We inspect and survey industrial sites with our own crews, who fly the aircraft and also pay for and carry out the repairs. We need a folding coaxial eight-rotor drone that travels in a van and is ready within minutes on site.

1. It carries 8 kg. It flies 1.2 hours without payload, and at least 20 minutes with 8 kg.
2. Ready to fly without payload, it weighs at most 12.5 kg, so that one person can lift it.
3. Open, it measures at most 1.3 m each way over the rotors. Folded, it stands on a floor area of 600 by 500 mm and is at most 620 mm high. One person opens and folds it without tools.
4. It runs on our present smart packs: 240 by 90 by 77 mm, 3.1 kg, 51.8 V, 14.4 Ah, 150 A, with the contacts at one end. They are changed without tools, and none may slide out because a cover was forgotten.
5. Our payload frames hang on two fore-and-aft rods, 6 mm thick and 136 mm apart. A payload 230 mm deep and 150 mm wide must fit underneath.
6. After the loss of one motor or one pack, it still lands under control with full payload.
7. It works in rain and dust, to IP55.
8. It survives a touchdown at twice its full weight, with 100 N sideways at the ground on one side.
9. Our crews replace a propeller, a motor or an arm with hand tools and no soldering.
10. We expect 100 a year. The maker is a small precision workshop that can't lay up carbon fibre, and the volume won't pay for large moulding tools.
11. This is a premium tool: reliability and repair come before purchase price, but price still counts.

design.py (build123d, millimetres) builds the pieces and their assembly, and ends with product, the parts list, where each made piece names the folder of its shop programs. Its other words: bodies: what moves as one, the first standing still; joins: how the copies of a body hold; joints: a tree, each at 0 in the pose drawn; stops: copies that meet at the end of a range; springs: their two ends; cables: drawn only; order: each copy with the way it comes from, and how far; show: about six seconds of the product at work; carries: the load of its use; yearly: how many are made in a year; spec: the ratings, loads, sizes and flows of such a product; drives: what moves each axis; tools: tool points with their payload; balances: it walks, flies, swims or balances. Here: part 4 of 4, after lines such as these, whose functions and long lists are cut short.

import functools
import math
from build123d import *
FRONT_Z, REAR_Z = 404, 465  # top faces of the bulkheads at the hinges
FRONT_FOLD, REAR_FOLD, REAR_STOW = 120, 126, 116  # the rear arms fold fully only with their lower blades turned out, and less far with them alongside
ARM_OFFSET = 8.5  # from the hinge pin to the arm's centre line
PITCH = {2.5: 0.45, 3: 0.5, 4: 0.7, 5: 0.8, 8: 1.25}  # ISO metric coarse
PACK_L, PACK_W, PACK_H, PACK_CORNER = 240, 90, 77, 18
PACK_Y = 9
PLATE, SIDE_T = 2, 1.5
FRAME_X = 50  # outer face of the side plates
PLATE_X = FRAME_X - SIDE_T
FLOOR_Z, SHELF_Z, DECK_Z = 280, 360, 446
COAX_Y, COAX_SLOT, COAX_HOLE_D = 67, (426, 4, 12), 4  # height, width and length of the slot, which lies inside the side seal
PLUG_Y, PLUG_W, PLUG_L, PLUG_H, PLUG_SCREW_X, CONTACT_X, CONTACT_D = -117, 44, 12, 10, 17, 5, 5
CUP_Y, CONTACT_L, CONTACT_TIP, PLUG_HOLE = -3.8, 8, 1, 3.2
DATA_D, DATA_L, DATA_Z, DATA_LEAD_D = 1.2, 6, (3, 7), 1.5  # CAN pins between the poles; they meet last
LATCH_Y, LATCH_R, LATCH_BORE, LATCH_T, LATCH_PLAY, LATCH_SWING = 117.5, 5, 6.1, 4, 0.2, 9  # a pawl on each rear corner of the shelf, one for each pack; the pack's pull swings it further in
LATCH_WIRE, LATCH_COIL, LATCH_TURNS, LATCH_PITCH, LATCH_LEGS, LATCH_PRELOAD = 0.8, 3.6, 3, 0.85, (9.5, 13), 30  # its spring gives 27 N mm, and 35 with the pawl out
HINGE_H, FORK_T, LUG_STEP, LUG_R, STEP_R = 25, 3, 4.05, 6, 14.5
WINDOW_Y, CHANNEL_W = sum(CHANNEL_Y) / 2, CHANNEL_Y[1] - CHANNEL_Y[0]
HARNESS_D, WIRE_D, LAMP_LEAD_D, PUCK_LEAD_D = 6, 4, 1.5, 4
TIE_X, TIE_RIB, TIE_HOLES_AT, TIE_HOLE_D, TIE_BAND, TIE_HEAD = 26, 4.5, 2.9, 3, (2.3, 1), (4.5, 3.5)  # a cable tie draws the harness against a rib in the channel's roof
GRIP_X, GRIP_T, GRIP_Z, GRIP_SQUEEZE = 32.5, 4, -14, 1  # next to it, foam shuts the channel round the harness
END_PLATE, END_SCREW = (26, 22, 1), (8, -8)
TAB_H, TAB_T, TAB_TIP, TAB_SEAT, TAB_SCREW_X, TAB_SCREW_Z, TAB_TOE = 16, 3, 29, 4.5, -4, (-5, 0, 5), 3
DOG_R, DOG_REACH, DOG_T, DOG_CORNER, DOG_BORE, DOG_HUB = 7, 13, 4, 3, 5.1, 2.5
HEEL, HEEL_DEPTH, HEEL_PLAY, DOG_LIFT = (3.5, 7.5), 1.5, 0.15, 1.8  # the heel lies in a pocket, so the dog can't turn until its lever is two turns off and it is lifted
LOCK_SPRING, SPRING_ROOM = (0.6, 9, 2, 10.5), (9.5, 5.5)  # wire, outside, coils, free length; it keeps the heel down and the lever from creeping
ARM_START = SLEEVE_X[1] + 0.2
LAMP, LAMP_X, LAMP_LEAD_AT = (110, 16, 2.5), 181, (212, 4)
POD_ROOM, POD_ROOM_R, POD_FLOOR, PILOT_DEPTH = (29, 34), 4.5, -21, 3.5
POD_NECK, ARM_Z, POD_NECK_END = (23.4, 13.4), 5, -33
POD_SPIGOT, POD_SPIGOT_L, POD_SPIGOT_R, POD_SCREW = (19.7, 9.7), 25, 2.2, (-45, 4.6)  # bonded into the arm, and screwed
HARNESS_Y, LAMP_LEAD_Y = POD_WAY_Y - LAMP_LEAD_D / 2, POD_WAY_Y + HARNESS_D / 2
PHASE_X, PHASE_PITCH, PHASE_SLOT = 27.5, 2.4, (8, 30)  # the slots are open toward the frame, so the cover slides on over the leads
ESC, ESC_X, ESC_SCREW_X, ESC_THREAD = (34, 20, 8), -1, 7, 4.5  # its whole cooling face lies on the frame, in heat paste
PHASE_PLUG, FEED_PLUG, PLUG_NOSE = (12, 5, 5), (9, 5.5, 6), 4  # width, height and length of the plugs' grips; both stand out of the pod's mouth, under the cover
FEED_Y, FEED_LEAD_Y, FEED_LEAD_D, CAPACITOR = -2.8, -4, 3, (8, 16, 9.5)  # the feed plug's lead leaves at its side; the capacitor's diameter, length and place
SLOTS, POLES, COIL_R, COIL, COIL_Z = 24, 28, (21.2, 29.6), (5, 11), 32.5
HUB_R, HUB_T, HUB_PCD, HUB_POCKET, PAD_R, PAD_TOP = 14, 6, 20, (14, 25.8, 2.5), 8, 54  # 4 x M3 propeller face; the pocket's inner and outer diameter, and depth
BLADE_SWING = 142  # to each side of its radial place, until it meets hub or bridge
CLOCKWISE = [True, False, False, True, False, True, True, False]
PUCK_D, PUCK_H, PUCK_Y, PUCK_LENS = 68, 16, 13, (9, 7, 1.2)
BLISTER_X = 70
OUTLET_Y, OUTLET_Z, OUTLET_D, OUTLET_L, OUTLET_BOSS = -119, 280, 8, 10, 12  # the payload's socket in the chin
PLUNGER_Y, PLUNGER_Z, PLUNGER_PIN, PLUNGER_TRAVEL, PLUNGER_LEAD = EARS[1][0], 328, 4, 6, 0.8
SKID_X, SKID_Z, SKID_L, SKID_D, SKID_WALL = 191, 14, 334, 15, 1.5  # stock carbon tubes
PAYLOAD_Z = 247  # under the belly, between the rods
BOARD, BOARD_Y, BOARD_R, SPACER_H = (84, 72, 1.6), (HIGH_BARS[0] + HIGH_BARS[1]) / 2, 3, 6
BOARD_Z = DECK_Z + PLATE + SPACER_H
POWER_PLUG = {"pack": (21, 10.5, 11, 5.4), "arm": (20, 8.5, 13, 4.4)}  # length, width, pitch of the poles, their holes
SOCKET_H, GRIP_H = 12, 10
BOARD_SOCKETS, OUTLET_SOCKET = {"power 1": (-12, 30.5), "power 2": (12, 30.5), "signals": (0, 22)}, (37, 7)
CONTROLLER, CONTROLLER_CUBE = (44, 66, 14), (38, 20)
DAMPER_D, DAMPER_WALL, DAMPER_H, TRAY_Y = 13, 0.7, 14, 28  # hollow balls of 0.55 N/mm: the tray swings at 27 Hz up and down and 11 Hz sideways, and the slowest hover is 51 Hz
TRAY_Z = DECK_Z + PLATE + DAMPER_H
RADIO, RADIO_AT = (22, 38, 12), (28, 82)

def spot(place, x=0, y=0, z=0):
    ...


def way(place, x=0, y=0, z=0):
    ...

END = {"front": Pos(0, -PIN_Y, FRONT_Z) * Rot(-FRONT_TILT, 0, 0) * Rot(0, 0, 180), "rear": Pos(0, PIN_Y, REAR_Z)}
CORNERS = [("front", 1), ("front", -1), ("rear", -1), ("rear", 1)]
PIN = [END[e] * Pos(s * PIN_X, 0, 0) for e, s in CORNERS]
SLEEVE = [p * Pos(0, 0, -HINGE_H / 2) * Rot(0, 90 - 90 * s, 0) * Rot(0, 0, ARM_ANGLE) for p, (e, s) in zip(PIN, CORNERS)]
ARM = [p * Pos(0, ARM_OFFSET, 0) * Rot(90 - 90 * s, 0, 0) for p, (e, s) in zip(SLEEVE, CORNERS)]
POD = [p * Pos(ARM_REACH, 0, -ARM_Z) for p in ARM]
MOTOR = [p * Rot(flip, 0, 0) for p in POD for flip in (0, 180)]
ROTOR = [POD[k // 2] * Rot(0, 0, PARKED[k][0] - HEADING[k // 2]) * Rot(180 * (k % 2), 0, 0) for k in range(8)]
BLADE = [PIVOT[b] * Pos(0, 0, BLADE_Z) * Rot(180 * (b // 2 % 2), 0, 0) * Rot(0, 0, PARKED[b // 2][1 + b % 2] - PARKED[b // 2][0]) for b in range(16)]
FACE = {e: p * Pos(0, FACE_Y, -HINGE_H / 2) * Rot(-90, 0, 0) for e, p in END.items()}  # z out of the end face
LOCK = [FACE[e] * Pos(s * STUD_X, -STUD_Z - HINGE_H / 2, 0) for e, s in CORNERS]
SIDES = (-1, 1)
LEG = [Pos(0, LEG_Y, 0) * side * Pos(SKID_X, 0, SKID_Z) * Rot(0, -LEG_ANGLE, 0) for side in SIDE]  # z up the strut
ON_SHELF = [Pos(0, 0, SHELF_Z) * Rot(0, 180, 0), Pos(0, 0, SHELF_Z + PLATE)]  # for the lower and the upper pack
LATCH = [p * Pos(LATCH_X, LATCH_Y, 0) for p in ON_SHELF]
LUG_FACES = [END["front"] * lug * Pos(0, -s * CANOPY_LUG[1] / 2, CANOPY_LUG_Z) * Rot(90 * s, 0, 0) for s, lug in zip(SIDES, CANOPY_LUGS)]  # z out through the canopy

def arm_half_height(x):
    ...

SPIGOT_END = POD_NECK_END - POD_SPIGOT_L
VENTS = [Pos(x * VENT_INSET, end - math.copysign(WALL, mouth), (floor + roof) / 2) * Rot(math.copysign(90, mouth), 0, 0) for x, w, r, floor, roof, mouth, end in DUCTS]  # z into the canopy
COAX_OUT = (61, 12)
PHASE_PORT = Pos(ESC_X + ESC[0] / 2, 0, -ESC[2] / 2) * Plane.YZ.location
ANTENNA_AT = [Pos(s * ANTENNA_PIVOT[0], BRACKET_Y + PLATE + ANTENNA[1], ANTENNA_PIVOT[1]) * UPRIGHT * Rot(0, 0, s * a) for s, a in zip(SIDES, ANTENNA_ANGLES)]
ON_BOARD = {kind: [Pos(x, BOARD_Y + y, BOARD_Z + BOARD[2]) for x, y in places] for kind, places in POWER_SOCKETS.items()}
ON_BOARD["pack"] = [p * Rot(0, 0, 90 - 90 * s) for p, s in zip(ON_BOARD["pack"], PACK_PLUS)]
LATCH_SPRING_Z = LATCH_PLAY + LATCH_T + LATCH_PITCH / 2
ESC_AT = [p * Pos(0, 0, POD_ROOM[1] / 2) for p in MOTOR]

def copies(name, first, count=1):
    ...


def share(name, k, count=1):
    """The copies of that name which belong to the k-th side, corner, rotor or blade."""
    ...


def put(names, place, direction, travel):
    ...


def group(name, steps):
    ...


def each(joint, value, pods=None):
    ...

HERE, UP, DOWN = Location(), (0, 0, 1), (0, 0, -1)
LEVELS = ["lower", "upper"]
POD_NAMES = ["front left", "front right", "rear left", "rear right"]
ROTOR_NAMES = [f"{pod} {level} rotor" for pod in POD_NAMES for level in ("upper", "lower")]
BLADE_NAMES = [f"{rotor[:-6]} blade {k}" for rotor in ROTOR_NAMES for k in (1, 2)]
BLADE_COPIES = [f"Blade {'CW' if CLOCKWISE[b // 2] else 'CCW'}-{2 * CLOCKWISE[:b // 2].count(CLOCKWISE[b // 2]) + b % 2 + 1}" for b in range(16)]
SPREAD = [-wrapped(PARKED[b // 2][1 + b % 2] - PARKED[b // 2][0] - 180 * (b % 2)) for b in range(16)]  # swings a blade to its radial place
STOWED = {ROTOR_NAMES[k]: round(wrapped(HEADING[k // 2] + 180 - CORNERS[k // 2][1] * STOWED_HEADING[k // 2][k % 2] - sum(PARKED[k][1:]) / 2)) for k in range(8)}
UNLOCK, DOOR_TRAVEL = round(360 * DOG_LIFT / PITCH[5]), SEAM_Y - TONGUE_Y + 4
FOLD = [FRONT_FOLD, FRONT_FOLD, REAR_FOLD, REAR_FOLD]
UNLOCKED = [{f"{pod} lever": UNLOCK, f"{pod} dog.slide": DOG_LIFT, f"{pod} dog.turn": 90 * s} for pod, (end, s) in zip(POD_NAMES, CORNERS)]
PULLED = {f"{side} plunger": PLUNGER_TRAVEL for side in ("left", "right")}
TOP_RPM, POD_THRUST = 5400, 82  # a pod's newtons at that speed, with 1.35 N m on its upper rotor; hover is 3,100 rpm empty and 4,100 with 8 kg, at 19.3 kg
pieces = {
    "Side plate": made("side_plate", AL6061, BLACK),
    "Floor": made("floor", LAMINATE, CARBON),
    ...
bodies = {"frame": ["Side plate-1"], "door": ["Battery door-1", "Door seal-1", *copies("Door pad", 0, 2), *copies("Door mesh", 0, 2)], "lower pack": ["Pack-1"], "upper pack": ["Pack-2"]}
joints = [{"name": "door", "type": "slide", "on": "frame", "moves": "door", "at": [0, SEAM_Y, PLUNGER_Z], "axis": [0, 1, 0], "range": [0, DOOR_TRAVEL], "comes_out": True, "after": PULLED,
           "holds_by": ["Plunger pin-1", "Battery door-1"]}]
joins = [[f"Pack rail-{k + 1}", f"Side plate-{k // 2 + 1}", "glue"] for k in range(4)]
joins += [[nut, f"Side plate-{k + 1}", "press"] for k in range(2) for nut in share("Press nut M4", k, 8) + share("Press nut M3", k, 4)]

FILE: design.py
joins += [[nut, "Shelf-1", "press"] for nut in copies("Flush nut M4", 0, 4) + copies("Flush nut M3", 0, 2)]
joins += [[ball, plate, "snap"] for ball in copies("Damper", 0, 4) for plate in ("Deck-1", "Tray-1")]
joins += [[f"{name}-{k + 1}", f"Side plate-{k + 1}", "glue"] for k in range(2) for name in ("Side seal", "Canopy seal")]
joins += [[socket, "Power board-1", "solder"] for socket in copies("Pack socket", 0, 2) + copies("Arm socket", 0, 4)]
joins += [[insert, "Canopy-1", "press"] for insert in copies("Insert", 0, 4)]  # knurled, and melted in
joins += [[insert, "Battery tub-1", "press"] for insert in copies("Plunger insert", 0, 2)]  # knurled, and melted in
joins += [["Puck-1", "Puck bracket-1", "glue"], ["Flight controller-1", "Tray-1", "glue"], ["Radio-1", "Deck-1", "glue"]]  # mounting tape, which peels off
joins += [["Gasket-1", "Front bulkhead-1", "glue"], ["Gasket-2", "Rear bulkhead-1", "glue"], ["Gasket-3", "Front bulkhead-1", "glue"], ["Lead grommet-1", "Canopy-1", "glue"]]
joins += [["Door seal-1", "Battery door-1", "glue"], ["Payload socket-1", "Battery tub-1", "glue"]]
joins += [[copy, on, "glue"] for name, count, on in (("Door pad", 2, "Battery door-1"), ("Door mesh", 2, "Battery door-1"), ("Front mesh", 2, "Battery tub-1"),
                                                    ("Vent mesh", 4, "Canopy-1"), ("Chafe strip", 2, "Front bulkhead-1")) for copy in copies(name, 0, count)]
for k, side in enumerate(("left", "right")):
    bodies[f"{side} plunger"] = share("Plunger pin", k)
    joints.append({"name": f"{side} plunger", "type": "slide", "on": "frame", "moves": f"{side} plunger", "at": [SIDES[k] * BLISTER_X, PLUNGER_Y, PLUNGER_Z],
                   "axis": [SIDES[k], 0, 0], "range": [0, PLUNGER_TRAVEL], "holds_by": [f"Plunger body-{k + 1}", f"Plunger pin-{k + 1}"]})
    joins += [[f"Strut-{k + 1}", f"{name}-{k + 1}", "glue"] for name in ("Leg socket", "Skid tee")] + [[f"Skid-{k + 1}", f"Skid tee-{k + 1}", "glue"]]
    joins += [[buffer, f"Skid-{k + 1}", "press"] for buffer in share("Buffer", k, 2)]
for k, (level, z) in enumerate(zip(LEVELS, (FLOOR_Z, SHELF_Z))):
    bodies[f"{level} latch"] = share("Pack latch", k)
    joints += [{"name": f"{level} latch", "type": "hinge", "on": "frame", "moves": f"{level} latch", "at": spot(LATCH[k]), "axis": way(LATCH[k], *UP), "range": [0, LATCH_SWING],
                "after": {**PULLED, "door": DOOR_TRAVEL}},
               {"name": f"{level} pack", "type": "slide", "on": "frame", "moves": f"{level} pack", "at": [0, PACK_Y, z + PLATE], "axis": [0, 1, 0], "range": [0, PACK_L], "comes_out": True,
                "after": {**PULLED, "door": DOOR_TRAVEL, f"{level} latch": LATCH_SWING}, "holds_by": [f"Pack latch-{k + 1}", f"Pack-{k + 1}"]}]
for c, (pod, (end, s)) in enumerate(zip(POD_NAMES, CORNERS)):
    n, bulkhead_copy = c + 1, f"{end.title()} bulkhead-1"
    bodies[f"{pod} arm"] = [copy for name, count in (("Arm sleeve", 1), ("Harness bush", 1), ("Lock tab", 1), ("Tab screw", 3), ("Hinge pin", 1), ("Hinge spring", 2), ("Hinge nut", 1),
                                                     ("Arm", 1), ("Arm screw", 1), ("Arm washer", 1), ("Lamp", 1), ("Pod grommet", 1), ("Stop tie", 1), ("Pod frame", 1), ("Pod screw", 1), ("Pod cover", 1),
                                                     ("Cover screw", 2), ("Speed controller", 2), ("Controller screw", 4), ("Feed plug", 2), ("Phase plug", 2), ("Motor base", 2),
                                                     ("Motor screw", 8), ("Stator", 2), ("Bearing outer ring", 4), ("Preload washer", 2)) for copy in share(name, c, count)]
    bodies[f"{pod} dog"], bodies[f"{pod} lever"] = share("Lock dog", c) + share("Lock spring", c), share("Lock lever", c)
    first = {**UNLOCKED[c - 2], f"{POD_NAMES[c - 2]} arm": FRONT_FOLD, f"{pod} lower rotor": STOWED[f"{pod} lower rotor"] - s * 90} if end == "rear" else {}
    joints += [
        {"name": f"{pod} arm", "type": "hinge", "on": "frame", "moves": f"{pod} arm", "at": spot(PIN[c]), "axis": way(PIN[c], 0, 0, -s), "range": [0, FOLD[c]],
         "after": {**STOWED, **UNLOCKED[c], **first}, "holds_by": [f"Lock dog-{n}", f"Lock tab-{n}"]},  # locked when open; folded, the disc springs' friction holds it
        {"name": f"{pod} lever", "type": "screw", "on": "frame", "moves": f"{pod} lever", "at": spot(LOCK[c]), "axis": way(LOCK[c], *UP), "pitch": PITCH[5], "range": [0, 5400], "comes_out": True},
        {"name": f"{pod} dog", "type": "turn-slide", "on": "frame", "moves": f"{pod} dog", "at": spot(LOCK[c], 0, 0, TAB_T + DOG_T), "axis": way(LOCK[c], *UP),
         "range": {"slide": [0, DOG_LIFT]}, "after": {f"{pod} lever": UNLOCK, f"{pod} dog.slide": DOG_LIFT}, "holds_by": [f"Lock lever-{n}", f"Lock dog-{n}"]}]
    joins += [[bush, bulkhead_copy, "press"] for bush in share("Hinge bush", c, 2)] + [[f"{name}-{n}", bulkhead_copy, "glue"] for name in ("Harness grommet", "Channel pad")]
    joins += [[f"Harness tie-{n}", bulkhead_copy, "tie"]]
    joins += [[f"Lock stud-{n}", bulkhead_copy, "glue"]]  # high-strength threadlocker
    joins += [[f"Harness bush-{n}", f"Arm sleeve-{n}", "glue"], [f"Pod grommet-{n}", f"Pod frame-{n}", "glue"]]
    joins += [[f"Arm-{n}", f"{name}-{n}", "glue"] for name in ("Arm sleeve", "Pod frame", "Lamp")]
for k, rotor in enumerate(ROTOR_NAMES):
    n = k + 1
    caps = [] if k % 2 else share("Pivot cap", k // 2, 2)
    bodies[rotor] = caps + [copy for name, count in (("Motor shaft", 1), ("Bearing inner ring", 2), ("Bearing spacer", 1), ("Shim", 1), ("Motor bell", 1), ("Magnet ring", 1), ("Bell trim", 1),
                                                     ("End washer", 1), ("End screw", 1), ("Prop hub", 1), ("Hub trim", 1), ("Hub screw", 4), ("Pivot sleeve", 2), ("Blade washer", 4),
                                                     ("Blade spring", 2), ("Prop bridge", 1), ("Pivot screw", 2)) for copy in share(name, k, count)]
    joints.append({"name": rotor, "type": "hinge", "on": f"{POD_NAMES[k // 2]} arm", "moves": rotor, "at": spot(MOTOR[k], 0, 0, COIL_Z), "axis": way(POD[k // 2], *UP)})
    joins += [[f"Stator-{n}", f"Motor base-{n}", "glue"], [f"Magnet ring-{n}", f"Motor bell-{n}", "glue"], [f"Motor shaft-{n}", f"Motor bell-{n}", "press"]]
    joins.append([f"Bearing outer ring-{2 * k + 1}", f"Motor base-{n}", "glue"])
    joins += [[f"Bell trim-{n}", f"Magnet ring-{n}", "glue"], [f"Hub trim-{n}", f"Prop hub-{n}", "glue"]]
    joins += [[cap, f"Prop bridge-{n}", "glue"] for cap in caps]  # set in silicone, so that they prise off
    joins += [[f"End screw-{n}", f"Motor shaft-{n}", "glue"], *([screw, f"Prop hub-{n}", "glue"] for screw in share("Pivot screw", k, 2))]  # medium threadlocker
for b, name in enumerate(BLADE_NAMES):
    bodies[name] = [BLADE_COPIES[b], f"Root bush-{b + 1}"]
    joints.append({"name": name, "type": "hinge", "on": ROTOR_NAMES[b // 2], "moves": name, "at": spot(BLADE[b]), "axis": way(BLADE[b], *UP),
                   "range": [SPREAD[b] - BLADE_SWING, SPREAD[b] + BLADE_SWING], "after": {BLADE_NAMES[b ^ 1]: SPREAD[b ^ 1]}, "holds_by": [f"Blade washer-{2 * b + 1}", BLADE_COPIES[b]]})
    joins.append([f"Root bush-{b + 1}", BLADE_COPIES[b], "glue"])

# Order of assembly: frame, avionics, tub and legs, arms, canopy, propellers, packs and their pawls. Every screw into metal is set with medium threadlocker.
# A motor is built whole on the bench, its shaft pressed into the bell alone; its four screws stay captive, and are driven through the bell's windows.
# A propeller comes off by its four hub screws, a motor by its screws and its plug, an arm by its pin and its plug. A lead gets its plug's shell after it is threaded.
# Each bell with its shaft and magnets, and each whole propeller with a matched pair of blades swung out, is spun on the balancer and trimmed with putty to ISO 21940 G6.3
#   at top speed: 0.6 g mm each, or 0.15 N together in hover. A propeller's screws stay captive in it, and its blades are only changed as a pair.
order = [group(f"side {k + 1}", [{"put": share("Side plate", k)}, put(share("Press nut M4", k, 8) + share("Press nut M3", k, 4) + share("Pack rail", k, 2), HERE, (-s, 0, 0), 10),
                                 put(share("Side seal", k) + share("Canopy seal", k), HERE, (s, 0, 0), 10)])
         for k, s in enumerate(SIDES)]
order += [group("shelf", [{"put": ["Shelf-1"]}, *(put(share("Flush nut M4", k, 2) + share("Flush nut M3", k), HERE, (s, 0, 0), 8) for k, s in enumerate(SIDES))]),
          group("bay", [{"put": ["Bay brace-1"]}, put(["Floor-1"], HERE, DOWN, 10), put(share("Brace screw", 0, 2), HERE, DOWN, 10),
                        put(["@shelf"], HERE, UP, 20), put(share("Brace screw", 1, 2), HERE, UP, 10)]),
          {"put": ["@side 1"]}, put(copies("Cross bar", 0, 5), HERE, (1, 0, 0), 10), put(share("Bar screw", 0, 5), HERE, (-1, 0, 0), 12),
          put(["@bay"], HERE, (1, 0, 0), 115), put(["@side 2"], HERE, (1, 0, 0), 12), put(share("Bar screw", 1, 5), HERE, (1, 0, 0), 12),
          *(put(share("Brace bolt", k), HERE, (s, 0, 0), 12) for k, s in enumerate(SIDES)),
          *(put(share("Pack plug", k) + share("Pack contact", k, 2) + share("Data contact", k, 2), HERE, (0, -1, 0), 25) for k in range(2)),
          put(copies("Plug screw", 0, 2), HERE, UP, 30), put(copies("Plug nut", 0, 2), HERE, DOWN, 8)]
for k, (end, trim) in enumerate((("front", [["Nose plate-1"], copies("Nose screw", 0, 2)]), ("rear", [["Tail plate-1"], ["Safety switch-1"]]))):
    bushes = share("Hinge bush", k, 4)
    order += [group(f"{end} bulkhead", [{"put": [f"{end.title()} bulkhead-1"]}, put(bushes[::2] + share("Gasket", k), END[end], UP, 10), put(bushes[1::2], END[end], DOWN, 10),
                                        *(put(share(name, k, 2), END[end], DOWN, HINGE_H) for name in ("Harness grommet", "Channel pad", *["Chafe strip"] * (end == "front"))),
                                        *[put(["Gasket-3"], END[end], DOWN, 10)] * (end == "front"),
                                        *(put(names, FACE[end], UP, 15) for names in [share("Lock stud", k, 2), *trim])]),
              put([f"@{end} bulkhead"], END[end], (0, 1, 0), 70)]
order += [put(share("Cheek screw", k, 8), HERE, (s, 0, 0), 12) for k, s in enumerate(SIDES)]
order += [group("deck", [{"put": ["Deck-1"]}, put(copies("Damper", 0, 4) + ["Radio-1"], HERE, UP, 10), put(["Tray-1"], HERE, UP, 10)]),
          group("board", [{"put": ["Power board-1"]}, put(copies("Pack socket", 0, 2) + copies("Arm socket", 0, 4), HERE, UP, 10)]),
          *(put(names, HERE, UP, 40) for names in (["@deck"], copies("Deck screw", 0, 2), copies("Board spacer", 0, 4), ["@board"], copies("Board screw", 0, 4), ["Flight controller-1"])),
          group("tub", [{"put": ["Battery tub-1"]}, *(put(share("Plunger insert", k), HERE, (s, 0, 0), 15) for k, s in enumerate(SIDES)),
                        put(copies("Front mesh", 0, 2), HERE, (0, 1, 0), 10), put(copies("Cross bar", 5, 2), HERE, UP, 170), put([*copies("Tub screw", 4, 4), "Payload socket-1"], HERE, DOWN, 20)]),
          {"put": ["@tub"], "path": [(0, -14, -11), (0, 0, -170)]}, put(copies("Tub screw", 0, 4), HERE, DOWN, 12),
          *(put(share("Wall screw", k), HERE, (s, 0, 0), 30) for k, s in enumerate(SIDES))]
for k, s in enumerate(SIDES):
    n, top, foot = k + 1, *reversed(share("Strut screw", k, 2))
    order += [put(share("Payload hanger", k, 2), HERE, (s, 0, 0), 30), put(share("Hanger screw", k, 4), HERE, (s, 0, 0), 30),
              group(f"socket {n}", [{"put": share("Leg socket", k)}, put(share("Antenna bracket", k), HERE, (0, 1, 0), 10), put(share("Bracket screw", k, 2), HERE, (0, 1, 0), 12)]),
              put([f"@socket {n}"], HERE, (s, 0, 0), 30), put(share("Leg screw", k, 2) + share("Tie screw", k, 2), HERE, (s, 0, 0), 40),
              put(share("Antenna", k), HERE, (0, 1, 0), 10), put(share("Antenna screw", k), HERE, (0, -1, 0), 12),
              group(f"leg {n}", [{"put": share("Skid tee", k)}, put(share("Skid", k), HERE, (0, 1, 0), SKID_L), *(put([b], HERE, (0, y, 0), 30) for b, y in zip(share("Buffer", k, 2), SIDES)),
                                 put(share("Strut", k), LEG[k], UP, 35), put([foot], HERE, (0, 1, 0), 25)]),
              put([f"@leg {n}"], LEG[k], DOWN, 35), put([top], HERE, (0, 1, 0), 25)]
for c, pod in enumerate(POD_NAMES):
    steps = [{"put": share("Arm sleeve", c)}, *(put(share(name, c), ARM[c], (1, 0, 0), 35) for name in ("Harness bush", "Arm")),
             put(share("Arm washer", c) + share("Lamp", c), ARM[c], DOWN, 10), put(share("Arm screw", c), ARM[c], DOWN, 10),
             put(share("Lock tab", c), SLEEVE[c], (0, 1, 0), 10), put(share("Tab screw", c, 3), SLEEVE[c], (0, 1, 0), 12),
             put([f"@{pod} pod"], POD[c], (1, 0, 0), POD_SPIGOT_L + 10), put(share("Pod screw", c), POD[c], DOWN, 12), {"put": share("Stop tie", c), "in_place": "tied"}]
    order += [group(f"{pod} pod", [{"put": share("Pod frame", c)}, put(share("Pod grommet", c), POD[c], (-1, 0, 0), 10)])]
    for k in (2 * c, 2 * c + 1):
        lower, upper = map(list, zip(share("Bearing outer ring", k, 2), share("Bearing inner ring", k, 2)))
        order += [group(f"bell {k + 1}", [{"put": share("Motor bell", k)}, put(share("Motor shaft", k), MOTOR[k], UP, 30), put(share("Magnet ring", k), MOTOR[k], DOWN, 25),
                                          put(share("Bell trim", k), MOTOR[k], DOWN, 12)]),  # balanced
                  group(f"motor {k + 1}", [{"put": share("Motor base", k)}, put(lower, MOTOR[k], DOWN, 10),
                                           *(put(names, MOTOR[k], UP, 25) for names in (share("Bearing spacer", k) + share("Preload washer", k), upper, share("Stator", k),
                                                                                        share("Motor screw", k, 4) + share("Shim", k), [f"@bell {k + 1}"])),
                                           *(put(share(name, k), MOTOR[k], DOWN, 12) for name in ("End washer", "End screw"))])]
        steps += [put(share("Speed controller", k), POD[c], (1, 0, 0), 50), put(share("Controller screw", k, 2), MOTOR[k], UP, 12),
                  put([f"@motor {k + 1}"], MOTOR[k], UP, 15), put(share("Phase plug", k), POD[c], (1, 0, 0), 10)]
    steps += [put(share("Feed plug", c, 2), POD[c], (1, 0, 0), 10), put(share("Pod cover", c), POD[c], (1, 0, 0), 30),
              *(put([screw], POD[c], (0, s, 0), 10) for screw, s in zip(share("Cover screw", c, 2), SIDES))]
    order += [group(f"{pod} arm", steps), put([f"@{pod} arm"], ARM[c], (1, 0, 0), 30), put(share("Hinge pin", c), PIN[c], UP, 36),
              *(put([name], PIN[c], DOWN, 10) for name in share("Hinge spring", c, 2) + share("Hinge nut", c)),
              *(put(share(name, c), LOCK[c], UP, 22) for name in ("Lock dog", "Lock spring", "Lock lever")), {"put": share("Harness tie", c), "in_place": "tied"}]
order += [put(copies("Lead plug", 0, 2) + copies("Arm plug", 0, 4), HERE, UP, 15)]
order += [group("canopy", [{"put": ["Canopy-1"]}, *(put([name], p, UP, 5) for name, p in zip([*copies("Vent mesh", 0, 4), "Lead grommet-1"], VENTS)),
                           *(put(names, HERE, UP, 20) for names in (copies("Insert", 0, 4), copies("Puck post", 0, 4), ["Puck bracket-1"], copies("Puck screw", 0, 4),
                                                                   ["Puck-1", *copies("Puck lens", 0, 2)]))]),
          *(put(copies(name, 0, 2), END["front"], UP, 25) for name in ("Canopy lug", "Lug screw")),
          put(["@canopy"], END["front"], UP, 110), put(copies("Rear canopy screw", 0, 2), HERE, UP, 60),
          *(put(share("Front canopy screw", k), face, UP, 12) for k, face in enumerate(LUG_FACES))]
for k, rotor in enumerate(ROTOR_NAMES):
    washers = share("Blade washer", k, 4)
    under_first = sorted((2 * k, 2 * k + 1), key=lambda b: (SPREAD[b] > 0) != (CLOCKWISE[k] == bool(k % 2)))
    order += [group(BLADE_NAMES[b], [{"put": [BLADE_COPIES[b]]}, put(share("Root bush", b), MOTOR[k], UP, 8)]) for b in (2 * k, 2 * k + 1)]
    steps = [{"put": share("Prop hub", k)}, *(put(names, MOTOR[k], UP, 20) for names in (share("Hub screw", k, 4), share("Pivot sleeve", k, 2), washers[::2])),
             *(put([f"@{BLADE_NAMES[b]}"], MOTOR[k], UP, 15) for b in under_first),
             *(put(names, MOTOR[k], UP, 20) for names in (washers[1::2], share("Blade spring", k, 2), share("Prop bridge", k), share("Pivot screw", k, 2))),
             *([] if k % 2 else [put(share("Pivot cap", k // 2, 2), MOTOR[k], UP, 20)]),
             {"put": share("Hub trim", k), "path": [way(ROTOR[k], 0, 0, HUB_POCKET[2] + 0.2), way(ROTOR[k], 0, 2 * HUB_R)]}]  # balanced
    order += [group(f"propeller {k + 1}", steps), put([f"@propeller {k + 1}"], MOTOR[k], UP, 15)]
order += [put(share("Pack", k), HERE, (0, 1, 0), PACK_L + 10) for k in range(2)]
for k, place in enumerate(LATCH):
    order += [put(share("Pack latch", k), HERE, (0, 1, 0), 35), {"put": share("Latch spring", k), "path": [way(place, 0, 0, LATCH_T), (0, 25, 0)]},
              *(put(share(name, k), place, UP, 22) for name in ("Latch sleeve", "Latch washer", "Latch screw")), put(share("Latch nut", k), place, DOWN, 10)]
order += [group("door", [{"put": ["Battery door-1"]}, put(copies("Door pad", 0, 2) + copies("Door mesh", 0, 2), HERE, (0, -1, 0), 30), put(["Door seal-1"], HERE, UP, 10)]),
          put(["@door"], HERE, (0, 1, 0), DOOR_TRAVEL + 10), *(put([f"Plunger body-{k + 1}", f"Plunger pin-{k + 1}"], HERE, (s, 0, 0), 22) for k, s in enumerate(SIDES))]


def cable(d, finish, corners, body="frame"):
    """A cable through corners, each rounded to three diameters and a little; a corner on another body is (body, point)."""
    bodies_, points = zip(*((q[0], Vector(q[1])) if isinstance(q[0], str) else (body, Vector(q)) for q in corners))
    runs = [(b - a).normalized() for a, b in zip(points, points[1:])]
    through, last = [(bodies_[0], points[0], runs[0])], (bodies_[-1], points[-1], runs[-1])
    for on, at, a, b in zip(bodies_[1:], points[1:], runs, runs[1:]):
        turn, r = math.radians(a.get_angle(b)), 3.2 * d
        reach = r * math.tan(turn / 2)
        middle = (on, at + (b - a).normalized() * (r / math.cos(turn / 2) - r) if turn > 0.05 else at, (a + b).normalized())
        for q in [middle] if turn < 0.2 else [(on, at - a * reach, a), *[middle] * (turn > 1), (on, at + b * reach, b)]:
            through += [q] * all((q[1] - other[1]).length > d / 2 for other in (through[-1], last))
    through.append(last)
    return {"d": d, "finish": finish, "through": [[on, [round(v, 2) for v in at], [round(v, 4) for v in along]] for on, at, along in through]}


# Electrics
# Bus: 51.8 V (58.8 V full), 26 A in hover, 60 A with 8 kg and 135 A for seconds. Each pack feeds the power board through its anti-spark plug, two 10 AWG PTFE leads and a keyed plug.
#   A pack has its sockets and the groove for the shroud at one edge of one end: any other way round, it stops on the shroud and the door stays open.
#   Its output is dead until it is seated and switched on, and its protection board limits what an unequal neighbour can drive into it.
# Pack data: the two signal pins of both plugs lie on one CAN pair to the flight controller. Each pack measures and reports its own current, charge, cell voltages and temperature.
#   These pins meet last. The controller arms only when both packs report, are switched on and share the load; if one drops out, it holds the bus to 90 A and lands.
# Motors: each has an 80 V 40 A speed controller in its pod and three 16 AWG phase leads with a keyed plug; it senses the rotor's angle and brakes by the phases.
#   A braided harness (14 AWG pair, two signal leads) runs from its plug on the board through hinge and arm, and forks to a plug on each controller.
#   A cable tie in the bulkhead and one behind the pod's floor take its pull. The grommets are slit to take their leads
# 5 V 3 A, twice, from the board's 75 V converters, each behind its own fuse and suppressor: flight controller, and through it radio, GNSS puck (CAN) and safety switch.
# 12 V 3 A, from a third: through a 4 A fuse and a 22 AWG pair to the payload's socket in the chin. All three shut down on a short, and try again.
# Lamps: 5 V from the upper speed controller of their pod. Antennas: a coaxial lead each from the radio.
# Stop: the safety switch and the remote motor cut take the signals off all eight controllers; drawing the packs isolates the craft.
# Weather: foam seals canopy and tub to the side plates and bulkheads, and the door's whole top edge to the rear bulkhead. The door laps into the tub, and mesh backs every vent;
#   what seeps past the door runs out of the drains. The board is varnished.
#   The pods are open to the rotors' air, so their controllers are potted and their plugs sealed.
BOARD_TOP, CONTROLLER_Z = BOARD_Z + BOARD[2], TRAY_Z + PLATE
PLUG_TOP = BOARD_TOP + SOCKET_H + GRIP_H
CONTROLLER_FRONT, CONTROLLER_BACK, RADIO_TOP = TRAY_Y - CONTROLLER[1] / 2, TRAY_Y + CONTROLLER[1] / 2, DECK_Z + PLATE + RADIO[2]
SLACK = [(22, 0, 0), (44, 13.5, 6.5), (72.5, -23.5, -15.5), (104.5, 24, 15.5), (138, -22, -13), (170, 20, 10.5), (197, -12, -6), (216.5, HARNESS_Y, 0)]  # waves of 33 in the arm; a fold takes 24, as a loop of 3 diameters' radius
FEED_LOOP = 3.2 * FEED_LEAD_D  # each feed lead has a loop of its own, and lets its plug come off outside the pod
cables = []
for s in SIDES:
    x, pin_x, face = s * (WIRE_D / 2 + 0.2), s * CONTACT_X, PLUG_Y - PLUG_L / 2
    starts = [(pin_x, face, SHELF_Z - PLUG_H / 2), (pin_x, face - 5.5, SHELF_Z + 1)], [(pin_x, PLUG_Y + CUP_Y, SHELF_Z + PLATE + PLUG_H)]
    for start, socket, layer, rise in zip(starts, reversed(ON_BOARD["pack"]), (1, -1), (17.6, 13)):
        window = [spot(END["front"], -x, WINDOW_Y + layer * abs(x), depth) for depth in (3 - HINGE_H, 1)]
        pole, y = s * POWER_PLUG["pack"][2] / 2, socket.position.Y
        over = [(2 * x, -112.9 - 1.7 * layer, 451.8 + 1.5 * layer), (pole, -72.2 - layer, PLUG_TOP + rise), (pole, y, PLUG_TOP + rise), (pole, y, PLUG_TOP)]
        cables.append(cable(WIRE_D, "#b3261e rubber" if s == layer else "black rubber", [*start, *window, *over]))

(low, high), port, z = (spot(p, 0, PLUG_Y - PLUG_L / 2, DATA_Z[0]) for p in ON_SHELF), 7, CONTROLLER_Z + 8
cables += [cable(DATA_LEAD_D, "#d8d8d8 rubber", [(0, y, height) for y, height in ((low[1], low[2] - 2), (low[1] - 6, low[2] - 2), (high[1] - 6, high[2]), high[1:])]),
           cable(DATA_LEAD_D, "#d8d8d8 rubber", [spot(ON_SHELF[1], 0, PLUG_Y - PLUG_L / 2, DATA_Z[1]), (0, -125, 373), *(spot(END["front"], 0, WINDOW_Y, depth) for depth in (-HINGE_H, 30)),
                                                 (0, -72, PLUG_TOP + 5), (0, -32, PLUG_TOP + 5), (port, -14, z), (port, CONTROLLER_FRONT, z)])]
for c, (pod, (end, s)) in enumerate(zip(POD_NAMES, CORNERS)):
    arm_body, side = f"{pod} arm", s if end == "rear" else -s
    x, y, z = spot(ON_BOARD["arm"][c], 0, 0, SOCKET_H + GRIP_H)
    if end == "front":
        start = [(x, y, z), (x, y, z + 19.3), (x, y - 28, z + 19.3), (side * 13, -113.5, 450), spot(END[end], s * 8.5, WINDOW_Y, 10), spot(END[end], s * 7, WINDOW_Y, GRIP_Z - 1.8)]
    else:
        start = [(x, y, z), (x, y, z + 27), (side * 29, CONTROLLER_BACK + 3, 473), (side * 4.2, 92, 456), spot(END[end], s * 4.2, WINDOW_Y, GRIP_Z)]
    hinge = [spot(END[end], s * (GRIP_X + GRIP_T / 2), WINDOW_Y, GRIP_Z), spot(SLEEVE[c], -12.4, 12.6), spot(SLEEVE[c], 0, 11.5), (arm_body, spot(SLEEVE[c], 12, ARM_OFFSET))]
    slack, fork = [(arm_body, spot(ARM[c], *q)) for q in SLACK], spot(POD[c], POD_FLOOR + TIE_BAND[0], HARNESS_Y, ARM_Z)
    (lamp_x, lamp_y), mouth, under = LAMP_LEAD_AT, ESC_X + ESC[0] / 2, POD_ROOM[1] / 2 - ESC[2] - FEED_PLUG[1]
    lamp_lead = [spot(POD[c], x, LAMP_LEAD_Y, z) for x, z in ((SPIGOT_END - 6, ARM_Z), (POD_FLOOR + 4, ARM_Z), (POD_FLOOR + 12, ARM_Z + 3), (mouth - PLUG_NOSE - 2, ARM_Z + 3))]
    upper, lower = ([spot(MOTOR[k], mouth + FEED_PLUG[2] / 2, FEED_LEAD_Y, z) for z in (under - FEED_LOOP, under)] for k in (2 * c, 2 * c + 1))
    cables += [cable(HARNESS_D, "#1e1e20 rubber", [*start, *hinge, *slack, (arm_body, fork)]),
               cable(FEED_LEAD_D, "black rubber", [fork, spot(POD[c], -14, HARNESS_Y, ARM_Z), spot(POD[c], 2, FEED_LEAD_Y, under - FEED_LOOP), *upper], arm_body),
               cable(FEED_LEAD_D, "black rubber", [fork, spot(POD[c], -16, HARNESS_Y, ARM_Z), spot(POD[c], -6, 1.5, 3), spot(POD[c], 4, -FEED_LEAD_Y, FEED_LOOP - under), *lower], arm_body),
               cable(LAMP_LEAD_D, "black rubber", [spot(ARM[c], lamp_x, lamp_y, -arm_half_height(lamp_x - ARM_START)), spot(ARM[c], lamp_x, lamp_y), *lamp_lead], arm_body)]
    cables += [cable(2, "black rubber", [spot(ESC_AT[k] * PHASE_PORT, y, 0, PHASE_PLUG[2]), spot(ESC_AT[k], PHASE_X, y, -ESC[2] / 2), spot(MOTOR[k], PHASE_X, y, COIL_Z - COIL[1] / 2 + 0.5)], arm_body)
               for k in (2 * c, 2 * c + 1) for y in (-PHASE_PITCH, 0, PHASE_PITCH)]
for (x, y), port in zip(BOARD_SOCKETS.values(), (-14, 14, 0)):
    z = CONTROLLER_Z + 8
    cables.append(cable(2.5, "#d8d8d8 rubber", [(x, BOARD_Y + y, BOARD_TOP + 4), (x, BOARD_Y + y, z), (port, CONTROLLER_FRONT, z)]))
(x, y), z = OUTLET_SOCKET, BOARD_TOP + 18
cables += [cable(2.2, "black rubber", [(x, BOARD_Y + y, BOARD_TOP + 4), (x, BOARD_Y + y, z), (x - 6, -78, z), (8, -103, 452.5), *(spot(END["front"], *q) for q in ((-7, 1, 36), (-5.6, 2.3, 4), (-5.6, 2.3, -7), (-7.5, 8, -HINGE_H))),
                                       (10, -127, SHELF_Z + 9), (10, -127, 325), (0, OUTLET_Y, 298), (0, OUTLET_Y, OUTLET_Z + OUTLET_L)]),
           cable(2, "#d8d8d8 rubber", [(10, CONTROLLER_BACK, CONTROLLER_Z + 11), (10, 72, CONTROLLER_Z + 11), (33, 92, CONTROLLER_Z + 11), (33, 92, RADIO_TOP)]),
           cable(2, "#d8d8d8 rubber", [(0, CONTROLLER_BACK, CONTROLLER_Z + 4), (0, 78, CONTROLLER_Z + 4), (0, 102, REAR_Z - HINGE_H / 2), spot(FACE["rear"], 0, 0, END_PLATE[2] - 9)]),
           cable(PUCK_LEAD_D, "black rubber", [(0, PUCK_Y + PUCK_D / 2 - 1, 551), (2, 60, 548), (15, 68, 524), (30, 80, 512), (27, 104, 497), (0, 100, 497), (0, 60, 497), (0, TRAY_Y + CONTROLLER_CUBE[0] / 2, 493.5)])]
for s, place in zip(SIDES, ANTENNA_AT):
    (x, y), z, inside, outside = COAX_OUT, RADIO_TOP - 4, s * (PLATE_X - 1), s * (FRAME_X + 1.1)
    start = [(RADIO_AT[0] + s * RADIO[0] / 2, COAX_Y, z), (inside, COAX_Y, z), (inside, COAX_Y, COAX_SLOT[0] + 3.5), (outside, COAX_Y, COAX_SLOT[0] - 3.5)]
    cables.append(cable(1.8, "black rubber", [*start, (outside, COAX_Y, 384), (s * x, y, 335), (s * x, y, 262), spot(place, 0, -18, -10), spot(place, 0, -18, 0)]))  # it passes under the payload's rod

product = {
    "name": "Folding coaxial eight-rotor industrial drone",
    "yearly": 100,
    "pieces": pieces, "bodies": bodies, "joins": joins, "joints": joints, "order": order, "cables": cables,
    "stops": [{"joint": f"{pod} arm", "at": 0, "between": [f"Lock tab-{c + 1}", f"{CORNERS[c][0].title()} bulkhead-1"]} for c, pod in enumerate(POD_NAMES)]
    + [{"joint": f"{level} latch", "at": at, "between": [f"Pack latch-{k + 1}", f"Side plate-{k + 1}"]} for k, level in enumerate(LEVELS) for at in (0, LATCH_SWING)],
    "springs": [{"copy": f"Lock spring-{c + 1}", "from": [f"{pod} dog", spot(LOCK[c], 0, 0, TAB_T + DOG_T)], "to": [f"{pod} lever", spot(LOCK[c], 0, 0, TAB_T + DOG_T + SPRING_ROOM[1])]}
                for c, pod in enumerate(POD_NAMES)]
    + [{"copy": f"Latch spring-{k + 1}", "from": ["frame", spot(LATCH[k], -LATCH_COIL, -LATCH_LEGS[1], LATCH_SPRING_Z + LATCH_TURNS * LATCH_PITCH)],
        "to": [f"{level} latch", spot(LATCH[k], -LATCH_COIL, LATCH_LEGS[0], LATCH_SPRING_Z)]} for k, level in enumerate(LEVELS)],
    "drives": [{"joint": rotor, "by": [f"Stator-{k + 1}", f"Magnet ring-{k + 1}"], "rated": 0.9, "peak": 1.8, "speed": TOP_RPM * 6, "brake": False} for k, rotor in enumerate(ROTOR_NAMES)],
    "tools": [{"on": "Payload hanger-1", "at": [0, 0, PAYLOAD_Z], "payload_kg": 8}],
    "balances": True,
    "show": [{"move": {**STOWED, **each("lever", UNLOCK)}, "seconds": 0.5}, {"move": each("dog.slide", DOG_LIFT), "seconds": 0.1}, {"move": {k: v for pose in UNLOCKED for k, v in pose.items()}, "seconds": 0.2},
             {"move": each("arm", FRONT_FOLD, POD_NAMES[:2]), "seconds": 0.6}, {"move": each("arm", REAR_STOW, POD_NAMES[2:]), "seconds": 0.6},
             {"move": each("arm", 0, POD_NAMES[2:]), "seconds": 0.6}, {"move": each("arm", 0, POD_NAMES[:2]), "seconds": 0.6},
             {"move": {**each("dog.turn", 0), **dict.fromkeys(ROTOR_NAMES, 0)}, "seconds": 0.4}, {"move": each("dog.slide", 0), "seconds": 0.1},
             {"move": {**each("lever", 0), **dict(zip(BLADE_NAMES, SPREAD))}, "seconds": 0.7},
             {"move": {name: -1080 if clockwise else 1080 for name, clockwise in zip(ROTOR_NAMES, CLOCKWISE)}, "seconds": 2.2, "steady": True}],
    "carries": [{"on": copies("Payload hanger", 0, 4), "newtons": 80}],
    "spec": {"grams": 3900 + 2 * 3100, "size": [None, None, 561], "volts": 51.8, "watts": 1350, "run_hours": 1.1, "ip": 55,
             "loads": [{"on": "Pod frame-1", "newtons": POD_THRUST, "way": UP, "at": spot(POD[0])}]},
}
